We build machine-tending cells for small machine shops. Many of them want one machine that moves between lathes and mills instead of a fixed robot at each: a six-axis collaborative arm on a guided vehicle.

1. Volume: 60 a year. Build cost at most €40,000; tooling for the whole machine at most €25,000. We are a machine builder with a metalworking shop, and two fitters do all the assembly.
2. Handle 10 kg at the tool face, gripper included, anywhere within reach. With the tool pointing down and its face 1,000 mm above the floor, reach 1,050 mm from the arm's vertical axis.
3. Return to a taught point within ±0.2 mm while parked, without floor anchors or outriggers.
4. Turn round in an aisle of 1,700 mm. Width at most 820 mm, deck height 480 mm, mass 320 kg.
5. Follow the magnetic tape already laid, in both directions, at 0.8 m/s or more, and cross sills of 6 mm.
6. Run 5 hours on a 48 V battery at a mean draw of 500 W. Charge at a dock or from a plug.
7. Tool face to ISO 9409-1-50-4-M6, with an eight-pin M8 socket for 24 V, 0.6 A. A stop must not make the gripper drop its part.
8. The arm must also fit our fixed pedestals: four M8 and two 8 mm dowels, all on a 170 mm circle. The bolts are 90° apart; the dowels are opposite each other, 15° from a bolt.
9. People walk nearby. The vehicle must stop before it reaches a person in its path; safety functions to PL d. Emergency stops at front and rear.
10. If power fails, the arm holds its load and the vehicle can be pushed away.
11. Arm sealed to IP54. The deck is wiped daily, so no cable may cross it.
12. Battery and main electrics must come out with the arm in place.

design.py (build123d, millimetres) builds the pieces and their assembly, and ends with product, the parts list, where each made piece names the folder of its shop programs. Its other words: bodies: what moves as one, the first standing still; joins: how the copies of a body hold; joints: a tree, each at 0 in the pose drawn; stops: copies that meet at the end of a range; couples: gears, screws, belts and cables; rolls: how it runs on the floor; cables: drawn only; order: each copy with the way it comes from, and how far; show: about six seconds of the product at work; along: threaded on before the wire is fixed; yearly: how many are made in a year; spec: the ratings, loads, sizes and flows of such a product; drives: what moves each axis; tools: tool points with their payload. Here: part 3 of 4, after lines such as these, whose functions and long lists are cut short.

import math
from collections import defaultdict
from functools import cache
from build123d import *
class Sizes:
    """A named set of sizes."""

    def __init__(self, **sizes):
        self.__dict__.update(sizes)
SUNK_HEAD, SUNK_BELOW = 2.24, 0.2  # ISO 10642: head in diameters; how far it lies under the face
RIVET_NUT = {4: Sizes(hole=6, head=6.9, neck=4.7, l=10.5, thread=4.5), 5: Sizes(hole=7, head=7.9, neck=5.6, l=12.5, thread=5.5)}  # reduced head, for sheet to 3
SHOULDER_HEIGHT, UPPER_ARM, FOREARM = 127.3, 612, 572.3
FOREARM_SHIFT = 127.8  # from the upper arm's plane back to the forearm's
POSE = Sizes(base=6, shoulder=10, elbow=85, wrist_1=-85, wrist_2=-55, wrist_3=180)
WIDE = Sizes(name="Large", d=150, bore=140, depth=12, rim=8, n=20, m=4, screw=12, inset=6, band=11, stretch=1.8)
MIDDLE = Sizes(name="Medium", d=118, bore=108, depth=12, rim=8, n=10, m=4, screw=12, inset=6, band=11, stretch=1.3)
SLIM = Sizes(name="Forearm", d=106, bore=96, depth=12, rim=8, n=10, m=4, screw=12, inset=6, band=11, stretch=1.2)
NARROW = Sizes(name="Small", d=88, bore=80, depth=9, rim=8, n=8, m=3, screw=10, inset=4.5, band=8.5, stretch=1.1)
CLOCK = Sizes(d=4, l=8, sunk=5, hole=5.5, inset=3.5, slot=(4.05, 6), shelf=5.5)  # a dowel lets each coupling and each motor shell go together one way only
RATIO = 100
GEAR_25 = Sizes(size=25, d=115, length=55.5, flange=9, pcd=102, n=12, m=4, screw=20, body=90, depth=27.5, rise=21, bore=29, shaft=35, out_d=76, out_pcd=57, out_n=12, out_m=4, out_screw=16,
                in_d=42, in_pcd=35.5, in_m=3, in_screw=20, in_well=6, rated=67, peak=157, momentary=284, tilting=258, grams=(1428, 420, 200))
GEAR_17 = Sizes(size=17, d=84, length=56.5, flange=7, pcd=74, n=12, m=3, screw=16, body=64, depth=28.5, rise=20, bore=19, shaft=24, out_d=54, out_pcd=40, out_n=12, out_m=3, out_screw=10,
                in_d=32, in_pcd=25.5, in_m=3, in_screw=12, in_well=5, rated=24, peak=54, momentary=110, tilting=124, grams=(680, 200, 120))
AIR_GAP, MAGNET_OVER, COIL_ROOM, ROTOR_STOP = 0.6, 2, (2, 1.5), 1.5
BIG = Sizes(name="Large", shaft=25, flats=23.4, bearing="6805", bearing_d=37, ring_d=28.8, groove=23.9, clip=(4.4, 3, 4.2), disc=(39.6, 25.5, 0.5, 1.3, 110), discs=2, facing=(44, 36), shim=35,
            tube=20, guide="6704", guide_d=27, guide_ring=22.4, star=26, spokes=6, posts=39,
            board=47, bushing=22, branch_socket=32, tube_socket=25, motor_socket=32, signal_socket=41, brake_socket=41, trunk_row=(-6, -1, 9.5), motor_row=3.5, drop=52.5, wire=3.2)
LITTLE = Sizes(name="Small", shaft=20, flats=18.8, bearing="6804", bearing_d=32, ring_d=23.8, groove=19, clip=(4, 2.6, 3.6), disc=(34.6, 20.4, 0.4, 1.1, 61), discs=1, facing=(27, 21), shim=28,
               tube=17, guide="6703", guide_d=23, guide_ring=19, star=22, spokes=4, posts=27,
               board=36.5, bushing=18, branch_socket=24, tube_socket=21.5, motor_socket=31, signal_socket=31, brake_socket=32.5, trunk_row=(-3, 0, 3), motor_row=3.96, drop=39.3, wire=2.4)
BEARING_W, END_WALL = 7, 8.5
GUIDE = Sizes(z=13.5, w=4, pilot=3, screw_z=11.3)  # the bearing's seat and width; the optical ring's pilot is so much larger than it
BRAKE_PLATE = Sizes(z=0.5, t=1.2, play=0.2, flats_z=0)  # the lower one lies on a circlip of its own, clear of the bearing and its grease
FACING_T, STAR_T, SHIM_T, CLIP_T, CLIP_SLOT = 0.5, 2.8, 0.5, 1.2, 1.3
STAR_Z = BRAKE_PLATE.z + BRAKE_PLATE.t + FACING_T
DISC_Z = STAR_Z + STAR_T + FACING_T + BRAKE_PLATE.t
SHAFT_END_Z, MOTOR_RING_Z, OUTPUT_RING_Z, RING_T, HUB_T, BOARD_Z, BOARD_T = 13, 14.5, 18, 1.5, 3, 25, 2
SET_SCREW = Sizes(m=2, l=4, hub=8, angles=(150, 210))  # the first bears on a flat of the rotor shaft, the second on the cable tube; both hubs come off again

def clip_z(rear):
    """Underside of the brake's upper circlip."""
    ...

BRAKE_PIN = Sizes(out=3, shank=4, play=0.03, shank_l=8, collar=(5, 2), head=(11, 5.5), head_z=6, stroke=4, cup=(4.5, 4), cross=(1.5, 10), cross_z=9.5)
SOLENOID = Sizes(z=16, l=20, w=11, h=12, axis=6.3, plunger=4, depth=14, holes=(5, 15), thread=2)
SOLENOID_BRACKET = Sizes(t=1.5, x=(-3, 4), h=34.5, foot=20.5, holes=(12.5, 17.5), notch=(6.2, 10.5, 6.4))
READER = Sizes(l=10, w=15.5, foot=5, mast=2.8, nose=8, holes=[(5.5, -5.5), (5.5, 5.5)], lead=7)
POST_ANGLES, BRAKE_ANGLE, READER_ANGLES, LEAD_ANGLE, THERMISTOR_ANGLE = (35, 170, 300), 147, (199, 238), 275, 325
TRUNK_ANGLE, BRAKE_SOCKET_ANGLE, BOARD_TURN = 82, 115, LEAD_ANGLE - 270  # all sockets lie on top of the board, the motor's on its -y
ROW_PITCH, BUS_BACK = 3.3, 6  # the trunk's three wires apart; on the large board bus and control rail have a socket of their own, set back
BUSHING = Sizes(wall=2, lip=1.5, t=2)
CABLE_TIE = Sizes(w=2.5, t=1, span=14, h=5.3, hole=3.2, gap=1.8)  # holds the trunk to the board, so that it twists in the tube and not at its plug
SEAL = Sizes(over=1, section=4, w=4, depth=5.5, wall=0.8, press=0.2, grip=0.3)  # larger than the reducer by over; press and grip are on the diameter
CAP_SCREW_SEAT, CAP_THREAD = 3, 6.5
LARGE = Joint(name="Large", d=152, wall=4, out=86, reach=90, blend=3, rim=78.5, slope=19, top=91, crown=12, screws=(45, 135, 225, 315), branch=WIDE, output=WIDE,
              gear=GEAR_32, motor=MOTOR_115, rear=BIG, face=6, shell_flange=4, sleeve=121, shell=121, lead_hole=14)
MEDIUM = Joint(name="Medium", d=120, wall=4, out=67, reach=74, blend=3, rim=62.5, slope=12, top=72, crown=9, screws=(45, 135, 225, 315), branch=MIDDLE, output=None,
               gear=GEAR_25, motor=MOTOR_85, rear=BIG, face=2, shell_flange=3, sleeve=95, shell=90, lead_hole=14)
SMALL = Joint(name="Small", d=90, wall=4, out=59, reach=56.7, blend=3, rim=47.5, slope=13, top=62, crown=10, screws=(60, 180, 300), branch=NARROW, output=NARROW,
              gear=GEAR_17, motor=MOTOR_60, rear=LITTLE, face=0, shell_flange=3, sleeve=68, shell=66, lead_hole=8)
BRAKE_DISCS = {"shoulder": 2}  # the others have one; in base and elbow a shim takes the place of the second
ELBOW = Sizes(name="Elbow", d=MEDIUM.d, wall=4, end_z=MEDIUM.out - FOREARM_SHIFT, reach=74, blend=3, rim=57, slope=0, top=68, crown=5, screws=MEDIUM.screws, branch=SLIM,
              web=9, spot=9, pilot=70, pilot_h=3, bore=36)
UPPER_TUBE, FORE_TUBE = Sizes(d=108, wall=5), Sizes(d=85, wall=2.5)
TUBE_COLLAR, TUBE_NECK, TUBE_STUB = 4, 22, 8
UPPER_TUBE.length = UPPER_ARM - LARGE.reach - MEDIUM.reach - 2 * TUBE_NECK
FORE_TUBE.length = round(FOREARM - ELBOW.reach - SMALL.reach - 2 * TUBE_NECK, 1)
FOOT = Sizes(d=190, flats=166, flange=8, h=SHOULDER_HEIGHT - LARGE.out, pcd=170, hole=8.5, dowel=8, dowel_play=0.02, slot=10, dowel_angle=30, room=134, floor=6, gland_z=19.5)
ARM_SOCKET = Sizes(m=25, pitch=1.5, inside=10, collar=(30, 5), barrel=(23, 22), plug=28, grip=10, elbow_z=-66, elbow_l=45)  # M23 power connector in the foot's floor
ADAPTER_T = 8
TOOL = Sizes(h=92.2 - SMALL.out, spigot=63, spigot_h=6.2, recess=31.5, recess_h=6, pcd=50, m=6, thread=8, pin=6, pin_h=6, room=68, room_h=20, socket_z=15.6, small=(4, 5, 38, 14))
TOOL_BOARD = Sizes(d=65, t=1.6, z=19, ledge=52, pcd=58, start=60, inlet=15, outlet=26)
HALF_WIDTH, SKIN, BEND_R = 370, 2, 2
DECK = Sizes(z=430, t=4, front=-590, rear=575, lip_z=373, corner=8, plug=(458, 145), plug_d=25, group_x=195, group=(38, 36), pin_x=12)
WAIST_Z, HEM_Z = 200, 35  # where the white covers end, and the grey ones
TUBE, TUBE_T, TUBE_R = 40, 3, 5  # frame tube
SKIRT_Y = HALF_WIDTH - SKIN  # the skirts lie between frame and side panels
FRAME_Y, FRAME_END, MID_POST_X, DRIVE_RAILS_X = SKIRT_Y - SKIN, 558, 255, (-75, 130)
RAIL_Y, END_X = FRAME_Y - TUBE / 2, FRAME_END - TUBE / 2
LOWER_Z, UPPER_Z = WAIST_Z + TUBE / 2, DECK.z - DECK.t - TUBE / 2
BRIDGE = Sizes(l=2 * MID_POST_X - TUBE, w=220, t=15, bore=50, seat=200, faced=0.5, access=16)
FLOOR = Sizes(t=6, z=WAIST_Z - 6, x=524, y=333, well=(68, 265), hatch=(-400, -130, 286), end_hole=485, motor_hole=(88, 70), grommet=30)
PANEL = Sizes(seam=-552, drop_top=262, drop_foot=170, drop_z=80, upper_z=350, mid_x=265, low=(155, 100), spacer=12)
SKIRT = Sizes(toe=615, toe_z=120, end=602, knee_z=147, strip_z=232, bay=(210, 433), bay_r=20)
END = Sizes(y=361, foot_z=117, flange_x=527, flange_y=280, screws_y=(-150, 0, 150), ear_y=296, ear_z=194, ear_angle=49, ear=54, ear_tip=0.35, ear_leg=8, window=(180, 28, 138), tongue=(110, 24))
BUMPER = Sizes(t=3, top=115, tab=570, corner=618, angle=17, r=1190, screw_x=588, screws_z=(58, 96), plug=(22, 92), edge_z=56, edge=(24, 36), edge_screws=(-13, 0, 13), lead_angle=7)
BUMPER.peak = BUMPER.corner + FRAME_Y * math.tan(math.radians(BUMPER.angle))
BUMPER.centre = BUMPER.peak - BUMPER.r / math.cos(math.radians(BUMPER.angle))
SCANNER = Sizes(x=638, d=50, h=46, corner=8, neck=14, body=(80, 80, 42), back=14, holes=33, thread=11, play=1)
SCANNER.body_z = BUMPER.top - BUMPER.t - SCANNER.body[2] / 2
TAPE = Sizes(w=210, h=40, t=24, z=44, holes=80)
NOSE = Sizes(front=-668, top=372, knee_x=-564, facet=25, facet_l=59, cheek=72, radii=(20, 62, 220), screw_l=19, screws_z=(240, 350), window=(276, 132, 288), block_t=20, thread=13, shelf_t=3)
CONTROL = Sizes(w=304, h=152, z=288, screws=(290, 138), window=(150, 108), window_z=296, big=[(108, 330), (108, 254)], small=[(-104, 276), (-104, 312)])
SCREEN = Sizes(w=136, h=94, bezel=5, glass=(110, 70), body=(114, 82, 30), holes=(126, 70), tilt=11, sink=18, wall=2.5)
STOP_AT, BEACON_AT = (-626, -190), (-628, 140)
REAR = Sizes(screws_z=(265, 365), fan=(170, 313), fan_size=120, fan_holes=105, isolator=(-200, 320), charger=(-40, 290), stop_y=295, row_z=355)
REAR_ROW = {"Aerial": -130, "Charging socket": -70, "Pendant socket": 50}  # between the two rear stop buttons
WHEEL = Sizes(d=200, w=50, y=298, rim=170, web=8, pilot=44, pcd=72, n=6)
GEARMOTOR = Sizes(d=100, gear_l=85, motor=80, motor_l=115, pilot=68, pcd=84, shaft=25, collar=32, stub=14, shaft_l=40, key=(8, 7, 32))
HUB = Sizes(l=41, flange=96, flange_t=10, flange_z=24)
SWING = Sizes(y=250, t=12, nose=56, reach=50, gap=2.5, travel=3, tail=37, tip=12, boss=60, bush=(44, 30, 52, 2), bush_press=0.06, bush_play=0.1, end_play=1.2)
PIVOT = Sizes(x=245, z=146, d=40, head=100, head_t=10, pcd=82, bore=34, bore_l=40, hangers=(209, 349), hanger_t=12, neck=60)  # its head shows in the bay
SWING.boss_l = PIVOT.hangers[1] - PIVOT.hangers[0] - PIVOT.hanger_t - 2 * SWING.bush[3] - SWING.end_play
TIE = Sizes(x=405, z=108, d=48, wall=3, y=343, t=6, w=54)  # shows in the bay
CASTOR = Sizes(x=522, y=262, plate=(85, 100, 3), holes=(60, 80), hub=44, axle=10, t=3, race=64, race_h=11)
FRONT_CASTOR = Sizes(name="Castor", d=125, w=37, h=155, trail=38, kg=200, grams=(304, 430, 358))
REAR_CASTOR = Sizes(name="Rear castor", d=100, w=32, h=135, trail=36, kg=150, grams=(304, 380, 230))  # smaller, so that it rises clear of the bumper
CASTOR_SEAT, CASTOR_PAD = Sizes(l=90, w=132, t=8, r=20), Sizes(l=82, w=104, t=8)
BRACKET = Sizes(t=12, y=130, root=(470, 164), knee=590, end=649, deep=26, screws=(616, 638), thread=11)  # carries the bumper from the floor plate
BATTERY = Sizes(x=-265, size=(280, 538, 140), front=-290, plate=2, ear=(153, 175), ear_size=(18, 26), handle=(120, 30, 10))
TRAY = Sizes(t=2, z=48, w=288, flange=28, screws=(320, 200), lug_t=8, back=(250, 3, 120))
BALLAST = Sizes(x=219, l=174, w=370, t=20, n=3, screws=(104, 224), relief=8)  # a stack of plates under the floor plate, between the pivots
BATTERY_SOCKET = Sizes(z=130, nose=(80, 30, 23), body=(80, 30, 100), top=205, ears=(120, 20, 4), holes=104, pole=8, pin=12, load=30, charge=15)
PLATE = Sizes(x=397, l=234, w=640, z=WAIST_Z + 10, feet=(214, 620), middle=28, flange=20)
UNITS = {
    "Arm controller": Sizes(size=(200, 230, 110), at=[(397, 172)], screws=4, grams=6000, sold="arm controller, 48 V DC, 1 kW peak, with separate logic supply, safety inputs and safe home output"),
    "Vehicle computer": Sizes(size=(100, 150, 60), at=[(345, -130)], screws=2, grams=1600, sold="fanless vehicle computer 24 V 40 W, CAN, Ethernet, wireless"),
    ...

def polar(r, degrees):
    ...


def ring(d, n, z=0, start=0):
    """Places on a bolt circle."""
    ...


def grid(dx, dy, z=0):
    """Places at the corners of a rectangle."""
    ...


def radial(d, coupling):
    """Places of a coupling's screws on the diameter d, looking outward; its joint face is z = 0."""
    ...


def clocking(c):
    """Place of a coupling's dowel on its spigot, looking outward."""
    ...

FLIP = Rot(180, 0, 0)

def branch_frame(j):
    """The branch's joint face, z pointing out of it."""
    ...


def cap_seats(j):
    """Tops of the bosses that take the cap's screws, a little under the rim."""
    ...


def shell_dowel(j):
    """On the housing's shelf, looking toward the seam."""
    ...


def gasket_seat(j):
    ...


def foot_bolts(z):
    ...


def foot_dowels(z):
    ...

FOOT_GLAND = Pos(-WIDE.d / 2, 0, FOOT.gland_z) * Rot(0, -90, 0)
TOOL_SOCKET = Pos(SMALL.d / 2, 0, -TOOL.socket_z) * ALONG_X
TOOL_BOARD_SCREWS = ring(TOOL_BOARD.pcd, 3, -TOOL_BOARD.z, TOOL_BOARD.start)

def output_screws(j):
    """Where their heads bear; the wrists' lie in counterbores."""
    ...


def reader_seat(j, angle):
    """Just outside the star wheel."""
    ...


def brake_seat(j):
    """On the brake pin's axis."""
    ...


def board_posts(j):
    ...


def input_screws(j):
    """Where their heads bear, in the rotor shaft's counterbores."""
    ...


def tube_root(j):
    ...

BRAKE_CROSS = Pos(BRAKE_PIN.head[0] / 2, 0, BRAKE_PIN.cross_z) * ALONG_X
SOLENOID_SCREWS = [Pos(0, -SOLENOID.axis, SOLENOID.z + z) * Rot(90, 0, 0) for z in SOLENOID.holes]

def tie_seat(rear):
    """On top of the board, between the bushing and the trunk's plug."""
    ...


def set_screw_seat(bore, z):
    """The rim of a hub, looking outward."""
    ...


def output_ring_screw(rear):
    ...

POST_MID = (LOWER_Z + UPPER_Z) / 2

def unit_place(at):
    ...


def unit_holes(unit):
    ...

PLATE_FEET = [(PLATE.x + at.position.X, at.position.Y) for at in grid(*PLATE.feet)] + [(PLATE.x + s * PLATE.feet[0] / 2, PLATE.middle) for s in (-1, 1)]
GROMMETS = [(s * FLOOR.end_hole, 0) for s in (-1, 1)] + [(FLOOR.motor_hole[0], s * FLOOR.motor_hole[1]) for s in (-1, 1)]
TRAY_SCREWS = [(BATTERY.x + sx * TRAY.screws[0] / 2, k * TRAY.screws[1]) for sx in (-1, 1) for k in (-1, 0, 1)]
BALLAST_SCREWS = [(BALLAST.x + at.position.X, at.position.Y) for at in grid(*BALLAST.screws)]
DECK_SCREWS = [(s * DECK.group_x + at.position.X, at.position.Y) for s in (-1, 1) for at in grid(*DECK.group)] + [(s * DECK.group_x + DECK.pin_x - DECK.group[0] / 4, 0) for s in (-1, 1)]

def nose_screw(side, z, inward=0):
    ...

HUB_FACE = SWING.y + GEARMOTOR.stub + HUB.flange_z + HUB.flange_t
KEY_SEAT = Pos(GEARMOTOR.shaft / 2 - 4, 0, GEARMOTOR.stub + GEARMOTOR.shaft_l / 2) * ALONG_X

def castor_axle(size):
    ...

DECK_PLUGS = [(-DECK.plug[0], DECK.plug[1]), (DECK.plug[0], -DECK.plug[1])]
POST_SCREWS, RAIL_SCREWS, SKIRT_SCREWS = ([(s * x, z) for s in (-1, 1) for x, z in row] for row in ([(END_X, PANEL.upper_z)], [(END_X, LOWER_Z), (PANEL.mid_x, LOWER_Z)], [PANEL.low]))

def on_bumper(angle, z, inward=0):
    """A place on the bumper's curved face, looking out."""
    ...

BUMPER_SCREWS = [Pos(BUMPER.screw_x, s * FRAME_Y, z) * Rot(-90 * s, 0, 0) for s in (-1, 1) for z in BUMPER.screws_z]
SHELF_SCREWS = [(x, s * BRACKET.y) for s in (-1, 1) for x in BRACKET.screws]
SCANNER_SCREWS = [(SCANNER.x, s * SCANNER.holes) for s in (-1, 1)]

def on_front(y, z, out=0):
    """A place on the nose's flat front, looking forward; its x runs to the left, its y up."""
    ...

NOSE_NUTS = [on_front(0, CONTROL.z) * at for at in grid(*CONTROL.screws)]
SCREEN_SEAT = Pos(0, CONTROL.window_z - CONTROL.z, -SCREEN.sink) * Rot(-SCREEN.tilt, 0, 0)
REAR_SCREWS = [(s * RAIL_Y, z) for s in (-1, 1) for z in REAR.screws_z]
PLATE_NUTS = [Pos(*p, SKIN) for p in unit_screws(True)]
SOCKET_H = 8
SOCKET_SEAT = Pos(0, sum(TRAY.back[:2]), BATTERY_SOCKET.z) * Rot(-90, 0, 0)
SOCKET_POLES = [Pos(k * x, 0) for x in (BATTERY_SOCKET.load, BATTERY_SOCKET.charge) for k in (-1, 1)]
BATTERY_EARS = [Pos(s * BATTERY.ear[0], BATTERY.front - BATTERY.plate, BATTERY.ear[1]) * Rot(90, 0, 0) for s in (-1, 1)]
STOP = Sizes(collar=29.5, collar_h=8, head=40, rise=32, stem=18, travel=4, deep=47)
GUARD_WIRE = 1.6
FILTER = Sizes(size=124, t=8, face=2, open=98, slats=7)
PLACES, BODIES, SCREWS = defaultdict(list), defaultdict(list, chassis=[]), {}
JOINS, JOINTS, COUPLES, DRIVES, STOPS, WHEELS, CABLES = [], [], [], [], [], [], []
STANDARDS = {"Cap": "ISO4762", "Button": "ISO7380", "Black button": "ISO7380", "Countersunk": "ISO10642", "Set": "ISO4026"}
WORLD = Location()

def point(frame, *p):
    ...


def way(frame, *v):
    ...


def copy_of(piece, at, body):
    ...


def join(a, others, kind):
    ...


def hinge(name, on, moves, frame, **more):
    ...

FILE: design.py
class Bench:
    """The steps that build one group; places and ways are given in its frame."""

    def __init__(self, name, body="chassis", frame=WORLD):
        self.name, self.body, self.frame, self.steps = name, body, frame, []

    def step(self, copies, side=None, travel=0):
        self.steps.append({"put": list(copies), **({"from": way(self.frame, *side), "travel": travel} if side else {})})

    def put(self, piece, at, side=None, travel=0, body=None):
        copies = [copy_of(piece, self.frame * p, body or self.body) for p in (at if isinstance(at, list) else [at])]
        self.step(copies, side, travel)
        return copies if isinstance(at, list) else copies[0]

    def unit(self, parts, side=None, travel=0):
        """The parts (piece, place, body) of one bought unit."""
        copies = [copy_of(piece, self.frame * at, body or self.body) for piece, at, body in parts]
        self.step(copies, side, travel)
        return copies

    def group(self, other, side=None, travel=0):
        self.steps.append({"group": other.name, "steps": other.steps})
        self.step(["@" + other.name], side, travel)

    def by_way_of(self, *moves):
        """The last step comes in along these straight moves, counted from its place outward."""
        self.steps[-1] = {"put": self.steps[-1]["put"], "path": [list(move) for move in moves]}

    def along(self, piece, places, travel, body=None, sign=1):
        """Each copy comes in along its own axis."""
        steps, copies = defaultdict(list), []
        for at in places:
            copies.append(copy_of(piece, self.frame * at, body or self.body))
            steps[tuple(way(self.frame * at, 0, 0, sign))].append(copies[-1])
        self.steps += [{"put": some, "from": list(side), "travel": travel} for side, some in steps.items()]
        return copies

    def screws(self, kind, m, length, places, body=None, well=4):
        """All screws go in with medium-strength threadlocker."""
        piece = f"{kind} screw M{m}x{length}"
        SCREWS[piece] = f"{STANDARDS[kind]} M{m}x{length}"
        return self.along(piece, places, length + well, body)

    def nuts(self, m, host, places):
        """Rivet nuts, set in the coated piece."""
        join(host, self.along(f"Rivet nut M{m}", places, RIVET_NUT[m].l + 4), "crimp")


ABOVE, BELOW, FORE, AFT = (0, 0, 1), (0, 0, -1), (-1, 0, 0), (1, 0, 0)


def lift(z):
    return Pos(0, 0, z)


def upright(x, y, z, t):
    """A plate of thickness t that stands along the vehicle, centred on y."""
    return Pos(x, y + t / 2, z) * Rot(90, 0, 0)


def outward(x, y, z):
    """A frame whose z points to the nearer side."""
    return Pos(x, y, z) * Rot(-math.copysign(90, y), 0, 0)


SIDES = {-1: "left", 1: "right"}
ENDS = {-1: Rot(0, 0, 180), 1: WORLD}
ACROSS = Rot(0, 0, 90)


def weld_frame():
    """MIG fillet welds, in a jig."""
    frame = Bench("frame")
    floor = frame.put("Floor plate", lift(FLOOR.z))
    lower = frame.put("Lower rail", [Pos(0, s * RAIL_Y, LOWER_Z) for s in SIDES], ABOVE, 50)
    ends = frame.put("End rail", [Pos(s * END_X, 0, LOWER_Z) * ACROSS for s in ENDS], ABOVE, 50)
    cross = ends + frame.put("Cross rail", [Pos(x, 0, LOWER_Z) * ACROSS for x in DRIVE_RAILS_X], ABOVE, 50)
    join(floor, lower + cross, "weld")
    for rail in lower:
        join(rail, cross, "weld")
    for s, rail in zip(SIDES, lower):
        join(frame.put("Mudguard", Pos(sum(DRIVE_RAILS_X) / 2, 0, 0) * ENDS[s], ABOVE, 50), [floor, rail, *cross[2:]], "weld")
    posts = [frame.put("Post", [Pos(x, s * RAIL_Y, POST_MID) * Rot(0, -90, 0) for x in (-END_X, -MID_POST_X + TUBE, MID_POST_X - TUBE, END_X)], ABOVE, 20) for s in SIDES]
    upper = frame.put("Upper rail", [Pos(0, s * RAIL_Y, UPPER_Z) for s in SIDES], ABOVE, 20)
    cross = frame.put("Cross rail", [Pos(x, 0, UPPER_Z) * ACROSS for x in (-MID_POST_X, MID_POST_X, -END_X, END_X)], ABOVE, 50)
    for low, high, row in zip(lower, upper, posts):
        join(low, row, "weld")
        join(high, row + cross, "weld")
    ribs = frame.put("Bridge rail", [Pos(0, s * (BRIDGE.w + TUBE) / 2, UPPER_Z) for s in SIDES], ABOVE, 50)
    bridge = frame.put("Bridge", lift(DECK.z - DECK.t - BRIDGE.t), ABOVE, 30)
    for rail in cross[:2]:
        join(rail, ribs, "weld")
    join(bridge, ribs + cross[:2], "weld")
    for turned, rail in zip(ENDS.values(), cross[2:]):
        join(rail, frame.put("Lifting lug", turned * Pos(DECK.plug[0], -DECK.plug[1], DECK.z - DECK.t), ABOVE, 30), "weld")
    for s, rail, row in zip(SIDES, lower, posts):
        inner, outer = frame.put("Pivot hanger", [upright(PIVOT.x, s * y, PIVOT.z, PIVOT.hanger_t) for y in PIVOT.hangers], BELOW, 20)
        join(floor, inner, "weld")
        join(rail, outer, "weld")
        turned = WORLD if s > 0 else Pos(0, 0, NOSE.block_t) * FLIP
        join(row[0], frame.put("Nose block", [lift(z - NOSE.block_t / 2) * turned for z in NOSE.screws_z], FORE, 20), "weld")
    tie = Bench("tie")
    tube = tie.put("Tie tube", upright(TIE.x, 0, TIE.z, 2 * TIE.y - TIE.t))
    for s, rail in zip(SIDES, lower):
        join(tie.put("Tie hanger", upright(TIE.x, s * TIE.y, TIE.z, TIE.t), (0, s, 0), 20), [tube, rail], "weld")
    frame.group(tie, BELOW, 30)
    join(floor, frame.put("Castor seat", [Pos(-CASTOR.x, s * CASTOR.y, FRONT_CASTOR.h) for s in SIDES], BELOW, 20), "weld")
    for e, turned in ENDS.items():
        for s in SIDES:
            join(floor, frame.put("Bumper bracket", turned * upright(0, e * s * BRACKET.y, 0, BRACKET.t), BELOW, 20), "weld")
    for s, rail, row in zip(SIDES, lower, posts):
        frame.nuts(4, rail, [outward(x, s * FRAME_Y, z) for x, z in RAIL_SCREWS])
        frame.nuts(4, row[0], [outward(-END_X, s * FRAME_Y, PANEL.upper_z)])
        frame.nuts(4, row[-1], [outward(END_X, s * FRAME_Y, PANEL.upper_z), *(on_rear(s * RAIL_Y, z) * lift(-SKIN) for z in REAR.screws_z)])
    for e, rail in zip(ENDS, ends):
        frame.nuts(5, rail, [Pos(e * END_X, y, WAIST_Z) * FLIP for y in END.screws_y])
    return frame


def fit_castors(vehicle):
    for e, end, size in ((-1, "front", FRONT_CASTOR), (1, "rear", REAR_CASTOR)):
        for s, side in SIDES.items():
            name, at, carrier = f"{end} {side} castor", Pos(e * CASTOR.x, s * CASTOR.y, size.h), f"{side} swing arm" if e > 0 else "chassis"
            axle = at * castor_axle(size)
            *_, wheel = vehicle.unit([(f"{size.name} plate", at, carrier), (f"{size.name} fork", at, name + " fork"), (f"{size.name} wheel", axle, name + " wheel")], BELOW, 20)
            vehicle.screws("Cap", 8, 12, [at * p * FLIP for p in grid(*CASTOR.holes, -CASTOR.plate[2])], carrier)
            hinge(name + " swivel", carrier, name + " fork", at)
            hinge(name, name + " fork", name + " wheel", Location(Plane(axle.position, z_dir=(0, 1, 0))))
            WHEELS.append([name, wheel])


def fit_swing_arm(vehicle, s):
    """It goes in bare and unloaded, its tail threaded aft over the tie tube."""
    swing, out, middle = f"{SIDES[s]} swing arm", (0, s, 0), s * sum(PIVOT.hangers) / 2
    weldment = Bench(swing, swing)
    arm = weldment.put("Swing arm", upright(0, s * (SWING.y + SWING.t / 2), WHEEL.d / 2, SWING.t))
    boss = weldment.put("Swing boss", upright(PIVOT.x, middle, PIVOT.z, SWING.boss_l), out, 60)
    join(arm, [boss, weldment.put("Castor pad", Pos(CASTOR.x, s * CASTOR.y, REAR_CASTOR.h), BELOW, 20)], "weld")
    join(boss, weldment.along("Pivot bush", [Pos(PIVOT.x, middle + k * SWING.boss_l / 2, PIVOT.z) * Rot(-90 * k, 0, 0) for k in (-1, 1)], 35), "press")
    vehicle.group(weldment)
    vehicle.by_way_of((TIE.x - TIE.d / 2 - 2 - CASTOR.x - CASTOR_PAD.l / 2, 0, 0), (0, 0, -WAIST_Z))
    head = outward(PIVOT.x, s * (PIVOT.hangers[1] + PIVOT.hanger_t / 2), PIVOT.z)
    vehicle.put("Pivot pin", head, out, 170)
    vehicle.screws("Countersunk", 6, 20, [head * p for p in ring(PIVOT.pcd, 4, PIVOT.head_t - SUNK_BELOW)])
    hinge(swing, "chassis", swing, Pos(PIVOT.x, middle, PIVOT.z) * Rot(-90, 0, 0), range=[-SWING.travel, SWING.travel], holds_by="load")
    STOPS.extend({"joint": swing, "at": k * SWING.travel, "between": [arm, "Floor plate-1"]} for k in (-1, 1))


def fit_drive(vehicle, s):
    """Gearmotor and wheel go on, and come off, with the swing arm in place."""
    swing, wheel, out, axle = f"{SIDES[s]} swing arm", f"{SIDES[s]} wheel", (0, s, 0), WHEEL.d / 2
    face = outward(0, s * SWING.y, axle)
    case, shaft = vehicle.unit([("Gearmotor", face, swing), ("Gearmotor shaft", face, wheel)])
    vehicle.by_way_of((0, -s * 60, 0), (0, 0, -WAIST_Z))
    vehicle.screws("Cap", 6, 20, [face * p for p in ring(GEARMOTOR.pcd, 4, SWING.t, 45)], swing)
    vehicle.along("Key", [face * KEY_SEAT], 10, wheel)
    vehicle.put("Wheel hub", face * lift(GEARMOTOR.stub), out, 50, wheel)
    vehicle.put("Hub washer", face * lift(GEARMOTOR.stub + HUB.l), out, 10, wheel)
    vehicle.screws("Cap", 8, 20, [face * lift(GEARMOTOR.stub + HUB.l + 3)], wheel)
    _, tyre = vehicle.unit([("Wheel rim", outward(0, s * HUB_FACE, axle), wheel), ("Wheel tyre", outward(0, s * WHEEL.y, axle), wheel)], out, 100)
    vehicle.screws("Cap", 8, 16, [outward(0, s * HUB_FACE, axle) * p for p in ring(WHEEL.pcd, WHEEL.n, WHEEL.web)], wheel)
    hinge(wheel, swing, wheel, Pos(0, s * WHEEL.y, axle) * Rot(-90, 0, 0))
    WHEELS.append([wheel, tyre])
    DRIVES.append({"joint": wheel, "by": [case, shaft], "rated": 34, "peak": 100, "speed": 600, "brake": True})


def fit_unit(bench, on_plate):
    for name, unit in UNITS.items():
        for at in (unit_place(at) for at in unit.at if (at[0] > MID_POST_X) == on_plate):
            bench.put(name, at, ABOVE, 20)
            if not on_plate:
                bench.by_way_of((0, 0, 90), (math.copysign(FRAME_END, at.position.X), 0, 0))  # from the nearer end, under bridge and lugs
            bench.screws("Cap", 4, 12 if on_plate else 8, [at * p * lift(SKIN) for p in unit_holes(unit)])


def fit_ballast(vehicle):
    low = FLOOR.z - BALLAST.n * BALLAST.t
    for k in reversed(range(BALLAST.n)):  # the uppermost first
        vehicle.put("Ballast plate", Pos(BALLAST.x, 0, low + k * BALLAST.t), BELOW, 200)
    vehicle.screws("Cap", 6, 70, [Pos(*p, low) * FLIP for p in BALLAST_SCREWS])


def fit_drawer(vehicle):
    """It goes in after the swing arms and before the wheels: its flange lies over the left wheel's tyre."""
    drawer = Bench("battery tray", frame=Pos(BATTERY.x, 0, 0))
    tray = drawer.put("Battery tray", lift(TRAY.z))
    join(tray, drawer.put("Drawer back", SOCKET_SEAT * lift(-TRAY.back[1]), (0, 1, 0), 10), "weld")
    join(tray, drawer.put("Drawer lug", [at * lift(-BATTERY.plate - TRAY.lug_t) for at in BATTERY_EARS], (0, -1, 0), 15), "weld")
    drawer.unit([("Battery socket", SOCKET_SEAT, None), *(("Battery socket pole", SOCKET_SEAT * at, None) for at in SOCKET_POLES)], (0, 1, 0), 45)
    drawer.screws("Cap", 4, 8, [SOCKET_SEAT * Pos(k * BATTERY_SOCKET.holes / 2, 0, BATTERY_SOCKET.ears[2]) for k in (-1, 1)])
    vehicle.group(drawer, BELOW, 180)
    vehicle.screws("Cap", 6, 10, [Pos(*p, FLOOR.z - TRAY.t) * FLIP for p in TRAY_SCREWS])


def fit_electrics(vehicle):
    vehicle.put("Grommet", [Pos(*p, FLOOR.z) for p in GROMMETS], ABOVE, 12)
    fit_unit(vehicle, False)
    vehicle.along("Plate standoff", [Pos(*p, WAIST_Z) for p in PLATE_FEET], 12)
    plate = Bench("electrical plate")
    plate.nuts(4, plate.put("Electrical plate", lift(PLATE.z)), [lift(PLATE.z) * at for at in PLATE_NUTS])
    fit_unit(plate, True)
    vehicle.group(plate)
    vehicle.by_way_of((0, 0, 42), (300, 0, 0))  # through the rear opening, so that it also comes out with deck and arm in place
    vehicle.screws("Cap", 4, 8, [Pos(*p, PLATE.z + SKIN) for p in PLATE_FEET])


def fit_ends(vehicle):
    for e, turned in ENDS.items():
        wall = Bench(f"end wall {e + 2}", frame=turned)
        wall.put("End wall", WORLD)
        seat = Location(Plane((SKIRT.end - SKIN, 0, TAPE.z), x_dir=(0, 1, 0), z_dir=(1, 0, 0)))
        wall.put("Tape sensor", seat, FORE, 10)
        wall.screws("Button", 4, 8, [seat * Pos(k * TAPE.holes, 0, SKIN) for k in (-1, 1)])
        vehicle.group(wall, (e, 0, 0), 90)
        vehicle.screws("Button", 5, 16, [turned * Pos(END_X, y, WAIST_Z - SKIN) * FLIP for y in END.screws_y])
    for e, turned in ENDS.items():
        bumper = Bench(f"bumper {e + 2}", frame=turned)
        strip = bumper.put("Bumper", WORLD)
        join(strip, bumper.put("Bumper shelf", lift(BUMPER.top - BUMPER.t), ABOVE, 10), "weld")
        bumper.nuts(5, strip, BUMPER_SCREWS)
        bumper.put("Safety edge", WORLD, AFT, 20)
        bumper.screws("Button", 5, 10, [on_bumper(a, BUMPER.edge_z, BUMPER.t) * FLIP for a in BUMPER.edge_screws])
        join(strip, bumper.along("Bumper plug", [on_bumper(0, BUMPER.plug[1])], 12), "snap")
        bumper.put("Scanner", Pos(SCANNER.x, 0, BUMPER.top - BUMPER.t), BELOW, 130)
        bumper.screws("Countersunk", 4, 12, [Pos(*p, BUMPER.top - SUNK_BELOW) for p in SCANNER_SCREWS])
        vehicle.group(bumper, (e, 0, 0), 60)
        vehicle.screws("Countersunk", 4, 12, [turned * Pos(*p, BUMPER.top - SUNK_BELOW) for p in SHELF_SCREWS])

PANEL_PARTS = {  # head, its height, thread, depth behind the panel, finish, what is bought
    "Start button": (26, 3, 22, 34, "#4d7a45 plastic", "green lit push button 24 V, 22 mm mount, 1 NO"),
    "Reset button": (26, 3, 22, 34, "#33326b plastic", "blue lit push button 24 V, 22 mm mount, 1 NO"),
    "Brake release button": (19, 3, 16, 28, "#7f92c4 plastic", "small push button 24 V, 16 mm mount, 1 NO"),
    "Status lamp": (19, 2, 16, 28, "#d8d8d4 plastic", "white indicator lamp 24 V 0.5 W, 16 mm mount"),
    "Beacon": (52, 22, 22, 25, "#77777a plastic", "signal beacon with sounder 24 V 3 W, 22 mm mount"),
    "Isolator": (48, 22, 22, 45, "red plastic", "battery isolator switch 48 V 100 A, 22 mm mount"),
    "Aerial": (30, 30, 16, 20, "black plastic", "dual-band stub aerial, 16 mm mount"),
    "Charging socket": (34, 14, 22, 30, "black plastic", "touch-proof charging socket 58 V 40 A with its cap, 22 mm mount"),
    "Pendant socket": (24, 24, 16, 20, "black plastic", "twelve-pin socket 24 V for a pendant with stop button and enabling switch, with its bridging plug, 16 mm mount"),
}


def fit_panel_part(bench, piece, at, grip):
    *_, m, deep, _, _ = PANEL_PARTS[piece]
    bench.along(piece, [at], deep + 5)
    bench.along(f"Panel nut M{m}", [at * lift(-grip)], deep, sign=-1)


def fit_stop(bench, name, at, grip):
    parts = bench.unit([("Stop button body", at, None), ("Stop button head", at, name)], way(at, *ABOVE), STOP.deep + 5)
    bench.along("Panel nut M22", [at * lift(-grip)], STOP.deep, sign=-1)
    JOINTS.append({"name": name, "type": "slide", "on": "chassis", "moves": name, "at": point(at, 0, 0, 0), "axis": way(at, *BELOW), "range": [0, STOP.travel], "holds_by": parts})


PANEL_FACE = on_front(0, CONTROL.z)
BUTTONS = {piece: on_front(*at, SKIN) for piece, at in zip(PANEL_PARTS, CONTROL.big + CONTROL.small)}


def on_rear(y, z):
    return Location(Plane((FRAME_END + SKIN, y, z), x_dir=(0, 1, 0), z_dir=(1, 0, 0)))


def fit_covers(vehicle):
    nose = Bench("nose")
    wall = nose.put("Nose wall", WORLD)
    join(wall, nose.put("Nose shelf", lift(NOSE.top - NOSE.shelf_t), ABOVE, 10), "weld")
    nose.nuts(4, wall, NOSE_NUTS)
    fit_stop(nose, "stop button", Pos(*STOP_AT, NOSE.top), NOSE.shelf_t)
    fit_panel_part(nose, "Beacon", Pos(*BEACON_AT, NOSE.top), NOSE.shelf_t)
    panel = Bench("control panel")
    panel.put("Screen pocket", PANEL_FACE)
    join(*panel.unit([("Screen", PANEL_FACE * SCREEN_SEAT, None), ("Screen glass", PANEL_FACE * SCREEN_SEAT, None)], way(PANEL_FACE * SCREEN_SEAT, 0, 0, 1), 60), "glue")
    panel.screws("Cap", 3, 6, [PANEL_FACE * SCREEN_SEAT * p * FLIP for p in grid(*SCREEN.holes, -SCREEN.wall)])
    panel.put("Control panel", PANEL_FACE, FORE, 10)
    for piece, at in BUTTONS.items():
        fit_panel_part(panel, piece, at, SKIN + SCREEN.wall)
    nose.group(panel, FORE, 70)
    nose.screws("Button", 4, 12, [PANEL_FACE * p for p in grid(*CONTROL.screws, SKIN)])
    vehicle.group(nose, FORE, 80)
    vehicle.screws("Black button", 10, 12, [nose_screw(s, z) for s in SIDES for z in NOSE.screws_z])
    deck = vehicle.put("Deck", lift(DECK.z), ABOVE, 70)
    vehicle.screws("Countersunk", 5, 12, [Pos(*p, DECK.z - SUNK_BELOW) for p in DECK_SCREWS])
    join(deck, vehicle.along("Deck plug", [Pos(*p, DECK.z) for p in DECK_PLUGS], 12), "snap")


def close_up(vehicle):
    """What comes off again for service: the battery, the rear cover, and the side covers, each a panel with its skirt. All their screws are driven from outside."""
    drawer = Pos(BATTERY.x, 0, 0)
    vehicle.put("Battery", drawer, (0, -1, 0), 640)
    vehicle.screws("Cap", 6, 12, [drawer * at for at in BATTERY_EARS])
    rear = Bench("rear cover")
    rear.put("Rear cover", on_rear(0, 0) * lift(-SKIN))
    rear.put("Fan", on_rear(*REAR.fan) * lift(-SKIN), FORE, 10)
    rear.put("Fan filter", on_rear(*REAR.fan), AFT, 10)  # the fan blows in; the air leaves under the nose
    rear.screws("Button", 4, 20, [on_rear(*REAR.fan) * p for p in grid(REAR.fan_holes, REAR.fan_holes, FILTER.t)])
    behind = on_rear(*REAR.fan) * lift(-SKIN - 25) * FLIP
    rear.put("Fan guard", behind, FORE, 10)
    rear.screws("Button", 4, 12, [behind * p for p in grid(REAR.fan_holes, REAR.fan_holes, GUARD_WIRE)])
    fit_panel_part(rear, "Isolator", on_rear(*REAR.isolator), SKIN)
    for piece, y in REAR_ROW.items():
        fit_panel_part(rear, piece, on_rear(y, REAR.row_z), SKIN)
    for s, side in SIDES.items():
        fit_stop(rear, f"rear {side} stop button", on_rear(s * REAR.stop_y, REAR.row_z), SKIN)
    rear.put("Charging contacts", on_rear(*REAR.charger), AFT, 10)
    rear.screws("Button", 4, 10, [on_rear(*REAR.charger) * Pos(k * 50, 0, -SKIN) * FLIP for k in (-1, 1)])
    vehicle.group(rear, AFT, 70)
    vehicle.screws("Button", 4, 12, [on_rear(*p) for p in REAR_SCREWS])
    for s, side in SIDES.items():
        cover, out = Bench(f"{side} side cover"), (0, s, 0)
        cover.nuts(4, cover.put("Skirt", upright(0, s * (SKIRT_Y - SKIN / 2), 0, SKIN)), [outward(x, s * SKIRT_Y, z) for x, z in SKIRT_SCREWS])
        panel = cover.put("Side panel", upright(0, s * (HALF_WIDTH - SKIN / 2), 0, SKIN), out, 20)
        cover.screws("Button", 4, 12, [outward(x, s * HALF_WIDTH, z) for x, z in SKIRT_SCREWS])
        join(panel, cover.along("Panel spacer", [outward(x, s * FRAME_Y, z) for x, z in POST_SCREWS], 10, sign=-1), "glue")
        vehicle.group(cover, out, 40)
        vehicle.screws("Button", 4, 16, [outward(x, s * HALF_WIDTH, z) for x, z in POST_SCREWS + RAIL_SCREWS])
    for turned in ENDS.values():
        vehicle.screws("Button", 5, 16, [turned * p * lift(SKIN) for p in BUMPER_SCREWS])


# Frames of the housings, from the foot out, and of the faces that their outputs turn.
FOOT_Z = DECK.z - DECK.t - BRIDGE.faced + ADAPTER_T
BASE = lift(FOOT_Z + SHOULDER_HEIGHT) * Rot(0, 0, POSE.base)
SHOULDER = BASE * branch_frame(LARGE) * lift(LARGE.out) * Rot(0, 0, 180 + POSE.shoulder)
ELBOW_JOINT = SHOULDER * Pos(UPPER_ARM, 0, 0) * Rot(0, 0, 180)
FITTING = SHOULDER * Pos(UPPER_ARM, 0, -FOREARM_SHIFT) * Rot(0, 0, POSE.elbow) * FLIP
WRIST_1 = FITTING * Pos(FOREARM, 0, 0) * Rot(0, 0, 180)
WRIST_2 = WRIST_1 * lift(-SMALL.out - SMALL.reach) * Rot(0, 0, POSE.wrist_1) * Rot(0, -90, 0)
WRIST_3 = WRIST_2 * lift(-SMALL.out - SMALL.reach) * Rot(0, 0, POSE.wrist_2) * Rot(0, -90, 0)
TOOL_FRAME = WRIST_3 * lift(-SMALL.out) * Rot(0, 0, POSE.wrist_3)

# name, size, housing and its link, output face and its link, whether the housing is what moves, angle from the zero pose, range, peak torque, speed
AXES = [Sizes(name=name, j=j, frame=frame, body=body, face=face, other=other, rides=rides, angle=angle, limit=limit, peak=peak, speed=speed) for name, j, frame, body, face, other, rides, angle, limit, peak, speed in (
    ("base", LARGE, BASE, "shoulder link", lift(FOOT_Z + FOOT.h), "chassis", True, POSE.base, 360, 330, 120),
    ("shoulder", LARGE, SHOULDER, "upper arm", BASE * branch_frame(LARGE), "shoulder link", True, POSE.shoulder, 360, 330, 120),
    ("elbow", MEDIUM, ELBOW_JOINT, "upper arm", FITTING * lift(ELBOW.end_z) * FLIP, "forearm", False, POSE.elbow, 160, 150, 180),
    ("wrist 1", SMALL, WRIST_1, "forearm", WRIST_2 * branch_frame(SMALL), "first wrist link", False, POSE.wrist_1, 360, GEAR_17.peak, 180),
    ("wrist 2", SMALL, WRIST_2, "first wrist link", WRIST_3 * branch_frame(SMALL), "second wrist link", False, POSE.wrist_2, 360, GEAR_17.peak, 180),
    ("wrist 3", SMALL, WRIST_3, "second wrist link", TOOL_FRAME, "tool", False, 0, 360, GEAR_17.peak, 180))]
# The elbow's controller counts 360 each way, but the arm folds onto itself at about 160, which stands as its range
# Level and with its payload the arm asks about 260 N m of the shoulder and 115 of the elbow, their seals' drag included. Through the gear's losses their motors give 280 and 156 N m without end.
# The reducers are this class of arm's: those loads lie under their peaks but over their rating, so the controller keeps the mean torque of a cycle under their limits of 216 and 108 N m,
# and the windings' thermistors guard the motors. It holds the base to its rated 137 N m, which the parked tyres resist.
EFFICIENCY = 0.65


def clock(bench, flange, face, c):
    join(flange, bench.along("Clocking dowel", [face * clocking(c) * lift(-CLOCK.sunk)], 12), "press")


def build_joint(axis):
    j, name, rotor, pin = axis.j, axis.name, f"{axis.name} rotor", f"{axis.name} brake pin"
    size, gear, rear = j.name, j.gear, j.rear
    turned = axis.frame.inverse() * axis.face  # the output's face, seen from the housing

    motor = Bench(f"{name} motor", axis.body, axis.frame)
    shell = motor.put(f"{size} motor shell", WORLD)
    stator, _ = motor.unit([(f"{size} stator", lift(j.stack_z), None), (f"{size} windings", lift(j.stack_z), None)], BELOW, 70)
    join(shell, stator, "glue")

    spindle = Bench(f"{name} rotor shaft", rotor, axis.frame)
    shaft = spindle.put(f"{size} rotor shaft", WORLD)
    magnets = spindle.put(f"{size} rotor", lift(j.stack_z), BELOW, 40)

    train = Bench(f"{name} gear", rotor, axis.frame)
    case, spline, wave = train.unit([(f"{size} reducer housing", lift(j.seat_z), axis.body), (f"{size} reducer output", turned * lift(j.out + j.seat_z), axis.other), (f"{size} wave generator", lift(j.seat_z), None)])
    train.group(spindle, ABOVE, 15)
    if j is SMALL:
        train.along("Small-head screw M3x12", input_screws(j), 45)
    else:
        train.screws("Cap", gear.in_m, gear.in_screw, input_screws(j), well=45)
    outer, inner = train.unit([(f"{rear.name} bearing outer ring", lift(j.wall_z), axis.body), (f"{rear.name} bearing inner ring", lift(j.wall_z), None)], ABOVE, 35)
    join(shaft, magnets, "glue")
    join(shaft, inner, "press")
    join(shell, outer, "glue")

    output = Bench(f"{name} output", axis.other, axis.face)
    flange = output.put(f"{size} output flange", WORLD)
    tube = output.put(f"{size} cable tube", lift(tube_root(j) + j.out), ABOVE, 15)
    output.put(f"{size} wear ring", WORLD, ABOVE, 140)
    join(flange, tube, "glue")
    if j.output:
        clock(output, flange, WORLD, j.output)

    bench = Bench(f"{name} joint", axis.body, axis.frame)
    housing = bench.put(f"{size} housing", WORLD)
    join(housing, bench.along("Clocking dowel", [shell_dowel(j) * lift(-CLOCK.shelf)], 45), "press")
    bench.group(motor, BELOW, 120)
    bench.group(train, BELOW, 130)
    bench.screws("Cap", gear.m, gear.screw, [p * FLIP for p in ring(gear.pcd, gear.n, j.seat_z - gear.flange, 15)])
    join(housing, bench.put(f"{size} seal", lift(j.end_z + SEAL.depth - SEAL.w), BELOW, 15), "press")
    bench.group(output, BELOW, 140)
    if j.output:
        bench.screws("Cap", gear.out_m, gear.out_screw, [turned * p for p in output_screws(j)], axis.other)
    back = lift(j.back_z)
    first, second = (back * Rot(0, 0, a) for a in SET_SCREW.angles)  # toward the low side of the rim, where a driver reaches them

    def lined_plate(which, at):
        lined = Bench(f"{name} {which} brake plate", rotor, axis.frame * first * at)
        backing = lined.put(f"{rear.name} brake plate", WORLD)
        facing = lined.along(f"{rear.name} brake facing", [lift(BRAKE_PLATE.t)], 5)
        join(backing, facing, "glue")
        bench.group(lined, ABOVE, 30)
        return facing[0]

    join(shaft, bench.put(f"{rear.name} circlip", back * lift(BRAKE_PLATE.z - CLIP_T), ABOVE, 30, rotor), "snap")
    lined_plate("lower", lift(BRAKE_PLATE.z))
    star = bench.put(f"{rear.name} star wheel", back * Rot(0, 0, BRAKE_ANGLE) * lift(STAR_Z), ABOVE, 30, f"{name} star wheel")
    facing = lined_plate("upper", lift(DISC_Z) * FLIP)
    count = BRAKE_DISCS.get(name, 1)
    for k in range(count):
        bench.put("Base disc spring" if name == "base" else f"{rear.name} disc spring", back * lift(DISC_Z + k * rear.disc[2]), ABOVE, 30, rotor)
    for k in range(1 + rear.discs - count, 0, -1):
        bench.put(f"{rear.name} shim", back * lift(clip_z(rear) - k * SHIM_T), ABOVE, 30, rotor)
    join(shaft, bench.put(f"{rear.name} circlip", back * lift(clip_z(rear)), ABOVE, 30, rotor), "snap")

    guide = Bench(f"{name} guide", rotor, axis.frame * first)
    hub = guide.put(f"{rear.name} guide hub", WORLD)
    race, _ = guide.unit([(f"{rear.name} guide outer ring", lift(GUIDE.z), None), (f"{rear.name} guide inner ring", lift(GUIDE.z), axis.other)], ABOVE, 10)
    join(hub, [race, guide.put(f"{rear.name} motor encoder ring", lift(MOTOR_RING_Z), ABOVE, 10)], "glue")
    bench.group(guide, ABOVE, 30)
    bench.screws("Set", SET_SCREW.m, SET_SCREW.l, [first * set_screw_seat(rear.flats, GUIDE.screw_z)], rotor)
    bench.put(f"{rear.name} output encoder ring", second, ABOVE, 20, axis.other)
    bench.screws("Set", SET_SCREW.m, SET_SCREW.l, [second * output_ring_screw(rear)], axis.other)

    seat = brake_seat(j)
    brake = Bench(f"{name} brake", axis.body, axis.frame * seat)
    brake.put("Solenoid bracket", WORLD)
    solenoid = brake.unit([("Brake solenoid", WORLD, None), ("Brake plunger", WORLD, pin)], (0, 1, 0), 15)
    brake.screws("Cap", 2, 3, [p * lift(SOLENOID_BRACKET.t) for p in SOLENOID_SCREWS])
    catch = brake.put("Brake pin", WORLD, BELOW, 15, pin)
    join(catch, brake.along("Cross pin", [BRAKE_CROSS * lift(-(BRAKE_PIN.head[0] + BRAKE_PIN.cross[1]) / 2)], 12, pin), "press")
    bench.group(brake, ABOVE, 70)
    bench.screws("Cap", 2.5, 5, [seat * Pos(0, -y, SOLENOID_BRACKET.t) for y in SOLENOID_BRACKET.holes])
    for piece, angle in zip(("Motor encoder reader", "Output encoder reader"), READER_ANGLES):
        bench.put(piece, reader_seat(j, angle), ABOVE, 30)
        bench.screws("Cap", 2.5, 8, [reader_seat(j, angle) * Pos(*p, READER.foot) for p in READER.holes])
    bench.along("Board standoff", board_posts(j), 12)

    board = Bench(f"{name} board", axis.body, axis.frame * back * lift(BOARD_Z) * Rot(0, 0, BOARD_TURN))
    plate = board.put(f"{rear.name} drive board", WORLD)
    board.put(f"{rear.name} board bushing", WORLD, ABOVE, 10)
    bench.group(board, ABOVE, 50)
    bench.screws("Cap", 3, 6, [p * lift(BOARD_Z + BOARD_T) for p in board_posts(j)])
    tie = copy_of("Cable tie", board.frame * tie_seat(rear), axis.body)
    bench.steps.append({"put": [tie], "in_place": "tied"})
    join(plate, tie, "tie")

    on, moves = (axis.other, axis.body) if axis.rides else (axis.body, axis.other)
    hinge(name, on, moves, axis.frame, range=[-axis.limit - axis.angle, axis.limit - axis.angle])
    hinge(rotor, axis.body, rotor, axis.frame)
    hinge(f"{name} brake slip", rotor, f"{name} star wheel", axis.frame, holds_by=[facing, star])
    # The coil holds the pin up against the unit's own spring, which throws it in when the power drops
    JOINTS.append({"name": f"{name} brake", "type": "slide", "on": axis.body, "moves": pin, "at": point(axis.frame * seat, 0, 0, 0), "axis": way(axis.frame, *BELOW),
                   "range": [0, BRAKE_PIN.stroke], "holds_by": solenoid})
    STOPS.append({"joint": f"{name} brake", "at": BRAKE_PIN.stroke, "between": [catch, shell]})
    COUPLES.append({"follows": rotor, "drive": name, "ratio": RATIO if axis.rides else -RATIO, "between": [wave, case if axis.rides else spline], "unit": True})
    DRIVES.append({"joint": name, "by": [stator, magnets], "rated": min(gear.rated, round(j.motor.torque * RATIO * EFFICIENCY)), "peak": axis.peak, "speed": axis.speed, "brake": True})
    return bench


def build_link(name, body, start, tube, first, last):
    """A tube with a flange welded (TIG) into each end; spigots, faces and holes are cut after that. start is the first one's joint face."""
    link = Bench(name + " tube", body, start)
    middle = link.put(name.capitalize() + " tube", lift(TUBE_NECK))
    ends = [(first, WORLD, BELOW), (last, lift(tube.length + 2 * TUBE_NECK) * FLIP, ABOVE)]
    flanges = [link.put(f"{c.name} tube flange", face, side, 20) for c, face, side in ends]
    join(middle, flanges, "weld")
    for flange, (c, face, _) in zip(flanges, ends):
        clock(link, flange, face, c)
    return link


def couple(bench, face, c, body, band):
    """The ring of screws of a coupling, and the rubber band that is stretched over them."""
    bench.screws("Countersunk", c.m, c.screw, [face * p * lift(-SUNK_BELOW) for p in radial(c.d, c)], body)
    bench.steps.append({"put": [copy_of(band, bench.frame * face * lift(-c.band), body)], "in_place": "opened"})


def branch(axis):
    return axis.frame * branch_frame(axis.j)


def close_cap(bench, j, frame, body):
    gasket = bench.along(f"{j.name} gasket", [frame * gasket_seat(j)], 50, body)
    join(*bench.along(f"{j.name} cap", [frame], 50, body), gasket, "glue")
    bench.screws("Button", 3, 8, [frame * p * lift(CAP_SCREW_SEAT) for p in cap_seats(j)], body, well=60)


def build_arm():
    joints = [build_joint(axis) for axis in AXES]
    base, shoulder, elbow, wrist_1, wrist_2, wrist_3 = AXES
    arm = Bench("arm")
    arm.steps += joints[0].steps
    arm.group(joints[1], way(shoulder.face, 0, 0, 1), 30)
    couple(arm, shoulder.face, WIDE, base.body, "Large grey band")
    arm.group(build_link("upper", shoulder.body, branch(shoulder), UPPER_TUBE, WIDE, MIDDLE), way(SHOULDER, 1, 0, 0), 30)
    couple(arm, branch(shoulder), WIDE, shoulder.body, "Large black band")
    fitting = joints[2]
    inside = ELBOW_JOINT.inverse() * FITTING
    fitting.put("Elbow fitting", inside, BELOW, 20, "forearm")
    fitting.screws("Cap", GEAR_25.out_m, GEAR_25.out_screw, [inside * p for p in ring(GEAR_25.out_pcd, GEAR_25.out_n, ELBOW.end_z + ELBOW.web)], "forearm")
    arm.group(fitting, way(SHOULDER, 1, 0, 0), 30)
    couple(arm, branch(elbow), MIDDLE, elbow.body, "Medium black band")
    arm.group(build_link("forearm", "forearm", FITTING * branch_frame(ELBOW), FORE_TUBE, SLIM, NARROW), way(FITTING, 1, 0, 0), 30)
    couple(arm, FITTING * branch_frame(ELBOW), SLIM, "forearm", "Forearm black band")
    arm.group(joints[3], way(FITTING, 1, 0, 0), 30)
    couple(arm, branch(wrist_1), NARROW, "forearm", "Small black band")
    tool = Bench("tool flange", "tool", TOOL_FRAME)
    tool.put("Tool flange", WORLD)
    tool.put("Tool board", lift(-TOOL_BOARD.z), ABOVE, 25)
    tool.screws("Cap", 2.5, 5, [p * lift(TOOL_BOARD.t) for p in TOOL_BOARD_SCREWS], well=20)
    tool.along("Tool socket", [TOOL_SOCKET], 14)
    last = joints[5]  # it takes the tool flange before wrist 2 stands in the way of the driver
    last.group(tool, BELOW, 30)
    couple(last, WRIST_3.inverse() * TOOL_FRAME, NARROW, "tool", "Tool band")
    for joint, axis in ((joints[4], wrist_2), (joints[5], wrist_3)):
        arm.group(joint, way(axis.frame, -1, 0, 0), 30)
        couple(arm, branch(axis), NARROW, axis.body, "Small grey band")
    for j, frame, body in [(a.j, a.frame, a.body) for a in AXES[1:]] + [(ELBOW, FITTING, "forearm")]:
        close_cap(arm, j, frame, body)
    return arm


def build_robot():
    vehicle = weld_frame()
    for s in SIDES:
        fit_swing_arm(vehicle, s)
    fit_ballast(vehicle)
    fit_drawer(vehicle)
    for s in SIDES:
        fit_drive(vehicle, s)
    fit_electrics(vehicle)
    fit_castors(vehicle)
    fit_ends(vehicle)
    fit_covers(vehicle)
    join("Bridge-1", vehicle.put("Dowel", foot_dowels(FOOT_Z + 6 - 24), ABOVE, 30), "press")
    vehicle.put("Adapter plate", lift(FOOT_Z - ADAPTER_T), ABOVE, 30)
    foot = Bench("foot", frame=lift(FOOT_Z))
    foot.put("Foot", WORLD)
    foot.put("Arm socket", WORLD, BELOW, 15)
    vehicle.group(foot, ABOVE, 30)
    vehicle.screws("Cap", 8, 30, foot_bolts(FOOT_Z + FOOT.flange))
    vehicle.along("Foot gland", [lift(FOOT_Z) * FOOT_GLAND], 12)
    vehicle.group(build_arm(), ABOVE, 30)
    couple(vehicle, AXES[0].face, WIDE, "chassis", "Foot band")
    close_cap(vehicle, LARGE, BASE, AXES[0].body)  # once the socket's tails are drawn up to the base's board
    vehicle.put("Arm plug", lift(FOOT_Z))
    vehicle.by_way_of((0, 0, -50), (0, -400, 0))
    close_up(vehicle)
    return vehicle.steps


ORDER = build_robot()


# ---------------------------------------------------------------- cables
# Rails
#   48 V battery   15 cells, 54 V when full, 60 Ah, 80 A: drawer socket > main fuse > isolator > two contactors in series > busbar block; 16 mm2
#                  the precharge relay bridges the second contactor until the drives' capacitors are full
#   48 V drives    busbar block > each wheel drive (15 A, 45 A peak; 2 x 4 mm2), arm controller (21 A peak; 2 x 4 mm2) and brake chopper (38 A at 57 V; 2 x 4 mm2)
#   48 V charging  contacts > third contactor > the pack's fused charging contacts, 40 A; 10 mm2. The dock's own 24 V on the pilot contact pulls that contactor in, so a flat pack charges too
#                  charging socket > the same contacts of the pack, 40 A; 10 mm2: for a plug-in charger, wherever the vehicle stands
#   48 V arm       arm controller > plug under the foot > base > shoulder > elbow > wrist 1 (14 A, 21 A peak; 1.5 mm2 a pole, on plugs of 15 and 30 A), from board to board;
#                  behind a fuse of 8 A on each wrist's board > wrists 2 and 3 (7.5 A peak; 2 x 0.5 mm2 a pole). It feeds only the bridges and the brake solenoids
#   48 V control   from behind the isolator and before the contactors, so it lives through every stop: control fuses > converter (7.5 A), and > arm controller's logic (3 A)
#                  > its fuse of 1 A > third core of the bus cable (0.6 A; 0.25 mm2) > the converters of all six drive boards and the tool board
#   24 V control   converter, 10 A > computer, safety controller, logic of both wheel drives, both signal terminals, backup supply
#   24 V backup    backup supply, 5 A > brake release button and brake relay > both wheel brakes, 0.5 A each; it needs no battery, contactor or computer
#   24 V tool      switched converter on the tool board, 0.6 A > tool socket; it and both outputs keep their state through a stop, so a gripper keeps its load
#   12 V and 3.3 V are made from the control rail on each drive board, for gate drivers, controller and encoders
# Loads and inputs
#   joint motors (6)        three leads > bridge on the joint's own board; 17 A lifting, 23 A peak, wrists 4.5 and 7.5 A; thermistor > that board's controller
#   joint brakes (6)        solenoid lead > brake switch on that board: 48 V for 50 ms to lift the pin, then chopped to 9 V; the pin falls in when the arm's rail drops
#   joint encoders (12)     reader leads > that board's controller; the bus cable takes them to the arm controller
#   tool socket             24 V, ground, two outputs, two digital and two analogue inputs > tool board > bus
#   wheel motors (2)        one hybrid cable for phases, brake and encoder > wheel drive; CAN from the computer, torque off and safe speed to and from the safety controller
#   stop buttons (nose, rear left, rear right), pendant socket, edges (2), scanners (2), reset button
#                           two channels > signal terminal > safety controller, whose outputs hold the contactors, release the arm controller and select the scanners' fields
#   tape sensors (2), screen, start button, lamp, beacon, fan    > signal terminal > computer
#   aerial, battery monitor, auxiliary contact of the charging contactor    > computer
# A stop is of category 1: the drives brake, the contactors open after 0.5 s at most, and the brakes close at rest. What the drives return without the battery goes into the chopper.
# With 0.1 s to react and 2 m/s2 it stops in 350 from 1 m/s, in a field of 600, and in 115 from 0.5 m/s, in a field of 300.
# Onto the dock it creeps at 0.1 m/s, in a field of 150 that stays live under the dock's contacts. Turning on the spot it creeps as slowly. An edge then switches after 5 and the vehicle stands after 11, of the 15 that the edge gives before its rail.
# Without power, an arm joint is freed by lifting its brake pin under the cap, or by forcing it against its slip brake.
BEND = 3.5  # radius of a cable's bends, in diameters
RED, BLACK, BUS, SHEATH, ORANGE = "red plastic", "black plastic", "#5b3f8c plastic", "#55585c plastic", "#e8731a plastic"


def lay(d, finish, corners):
    """A cable through corners (body, point), rounded at each."""
    points, through = [Vector(*p) for _, p in corners], []
    ways = [(b - a).normalized() for a, b in zip(points, points[1:])]
    for (body, _), p, a, b in zip(corners, points, ways[:1] + ways, ways + ways[-1:]):
        angle = a.get_angle(b)
        leg = BEND * d * math.tan(math.radians(angle) / 2)
        for at, heading in [(p - a * leg, a), (p + b * leg, b)] if angle > 25 else [(p, (a + b).normalized())]:
            through.append([body, [round(v, 2) for v in at], [round(v, 4) for v in heading]])
    CABLES.append({"d": d, "finish": finish, "through": through})


def on(body, frame, *points):
    return [(body, point(frame, *p)) for p in points]


def twisted(bodies, start, end, y, bow=1.5):
    """A wire that lies y beside the middle one, between two places on one axis (their z); the row turns evenly from one to the other, and bows for slack."""
    other = start.inverse() * end
    across = Vector(*way(other, 0, 1, 0))
    angle = math.degrees(math.atan2(-across.X, across.Y))
    return [(bodies[k > 2], point(start * lift(other.position.Z * k / 5) * Rot(0, 0, angle * k / 5), bow * side, y, 0)) for k, side in enumerate((0, 0, 1, -1, 0, 0))]


def trunk_level(j):
    return j.back_z + BOARD_Z + BOARD_T + CABLE_TIE.h - j.rear.wire / 2


def from_tube_socket(axis, k, end):
    """Wire k of the trunk: under the tie and down the cable tube, leaving the output face in the row of the frame end."""
    rear, y = axis.j.rear, (k - 1) * ROW_PITCH
    top = axis.frame * Rot(0, 0, TRUNK_ANGLE + 180) * lift(trunk_level(axis.j))
    mouth, tie = rear.tube_socket + BUS_BACK * (rear is BIG and k == 2), rear.bushing / 2 + BUSHING.lip + CABLE_TIE.gap + CABLE_TIE.w / 2
    return on(axis.body, top, (-mouth, rear.trunk_row[k], 0), (-tie, y, 0), (0, y, 0)) + twisted((axis.body, axis.other), top * lift(-20), end, y)


def from_branch_socket(axis, k):
    """Over the board's edge, down beside the motor, and toward the branch."""
    j, y, z = axis.j, (k - 1) * ROW_PITCH, trunk_level(axis.j)
    mouth, out = j.rear.branch_socket - BUS_BACK * (j.rear is BIG and k == 2), max(j.shell / 2 + 5, j.rear.drop)
    return on(axis.body, axis.frame, (mouth, j.rear.trunk_row[k], z), (out, y, z), (out, y, 0))


SIGNAL_Z = BOARD_Z + BOARD_T + 2.2


def from_coils(axis, angle, d, finish, mouth, z, y=0, y_socket=0):
    """Up through the end wall, round the board's edge and into a socket on top."""
    j, r = axis.j, BEND * d
    frame, out = axis.frame * Rot(0, 0, angle) * lift(j.back_z), j.rear.board + 1.7 * d
    rising = [(j.lead_r, y, -END_WALL - COIL_ROOM[1]), (j.lead_r, y, -1), (out, y_socket, z - r)]
    CABLES.append({"d": d, "finish": finish, "through": [[axis.body, point(frame, *p), way(frame, *ABOVE)] for p in rising] +
                   [[axis.body, point(frame, x, y_socket, z), way(frame, *FORE)] for x in (out - r, mouth)]})


def wire_arm():
    base, shoulder, elbow, wrist_1, wrist_2, wrist_3 = AXES
    tool_z = TOOL_BOARD.t - TOOL_BOARD.z + 2.5
    for k, finish in enumerate((BLACK, RED, BUS)):
        y = (k - 1) * ROW_PITCH
        lay(BIG.wire, finish, from_tube_socket(base, k, lift(FOOT_Z + FOOT.h)) + on("chassis", WORLD, (0, y, FOOT_Z + ARM_SOCKET.inside)))
        lay(BIG.wire, finish, from_tube_socket(shoulder, k, branch(base)) + from_branch_socket(base, k)[::-1])
        lay(BIG.wire, finish, from_branch_socket(shoulder, k) + twisted([shoulder.body] * 2, branch(shoulder), branch(elbow), y, 20) + from_branch_socket(elbow, k)[::-1])
        fitting = on("forearm", FITTING, (0, y, 0)) + twisted(["forearm"] * 2, FITTING * branch_frame(ELBOW), branch(wrist_1), y, 15)
        lay(LITTLE.wire, finish, from_tube_socket(elbow, k, FITTING * lift(ELBOW.end_z)) + fitting + from_branch_socket(wrist_1, k)[::-1])
        for axis, following in ((wrist_1, wrist_2), (wrist_2, wrist_3)):
            lay(LITTLE.wire, finish, from_tube_socket(axis, k, branch(following)) + from_branch_socket(following, k)[::-1])
        lay(1.6, finish, from_tube_socket(wrist_3, k, TOOL_FRAME) + on("tool", TOOL_FRAME, (0, y, tool_z), (-TOOL_BOARD.inlet, 2 * (k - 1), tool_z)))  # here the red wire is the control rail
    lay(4, SHEATH, on("tool", TOOL_FRAME, (TOOL_BOARD.outlet, 0, tool_z), (SMALL.d / 2 - 10, 0, -TOOL.socket_z)))
    for axis in AXES:
        j, rear = axis.j, axis.j.rear
        for k, finish in ((-1, RED), (0, "yellow plastic"), (1, "blue plastic")):
            from_coils(axis, LEAD_ANGLE, j.motor.lead, finish, rear.motor_socket, SIGNAL_Z + 1, k * (j.motor.lead + 0.1), k * rear.motor_row)
        from_coils(axis, THERMISTOR_ANGLE, 1.4, SHEATH, rear.signal_socket, SIGNAL_Z)
        for angle in READER_ANGLES:
            out = rear.board + 3.1
            lay(1.8, SHEATH, on(axis.body, axis.frame * Rot(0, 0, angle) * lift(j.back_z), (rear.star + 1 + READER.l, 0, 3), (out, 0, 3), (out, 0, SIGNAL_Z), (rear.signal_socket, 0, SIGNAL_Z)))
        out = rear.brake_socket + 7.5
        spots = [(rear.star + BRAKE_PIN.out + SOLENOID.w / 2, BRAKE_ANGLE), (out, BRAKE_ANGLE), (out, BRAKE_SOCKET_ANGLE), (rear.brake_socket, BRAKE_SOCKET_ANGLE)]
        lay(1.4, SHEATH, on(axis.body, axis.frame * lift(j.back_z), *((*polar(*spot), SIGNAL_Z) for spot in spots)))


def port(name, along, copy=0):
    """A socket in the row on top of a unit."""
    unit = UNITS[name]
    return point(unit_place(unit.at[copy]), along, 0, unit.size[2] + SOCKET_H)


def battery_port(x):
    return [BATTERY.x + x, sum(TRAY.back[:2]) + BATTERY_SOCKET.body[1] / 2, BATTERY_SOCKET.top]


def harness(d, finish, *points):
    lay(d, finish, [("chassis", p) for p in points])


def hop(d, finish, start, end, z, *via):
    """Up from one socket, level at z by way of the points in plan, and down to another."""
    harness(d, finish, start, *((*p[:2], z) for p in (start, *via, end)), end)


def lead(d, finish, back, straight, end, z, *via):
    """From the back of a panel part (a place, looking out) straight inward, then level at z, and down to a socket."""
    out = point(back, 0, 0, -straight)
    rise = [out] if abs(out[2] - z) < 0.01 else [out, (*out[:2], z)]
    harness(d, finish, point(back, 0, 0, 0), *rise, *((*p, z) for p in via), (*end[:2], z), end)


def behind_rear(piece):
    return on_rear(REAR_ROW[piece], REAR.row_z) * lift(-PANEL_PARTS[piece][3])
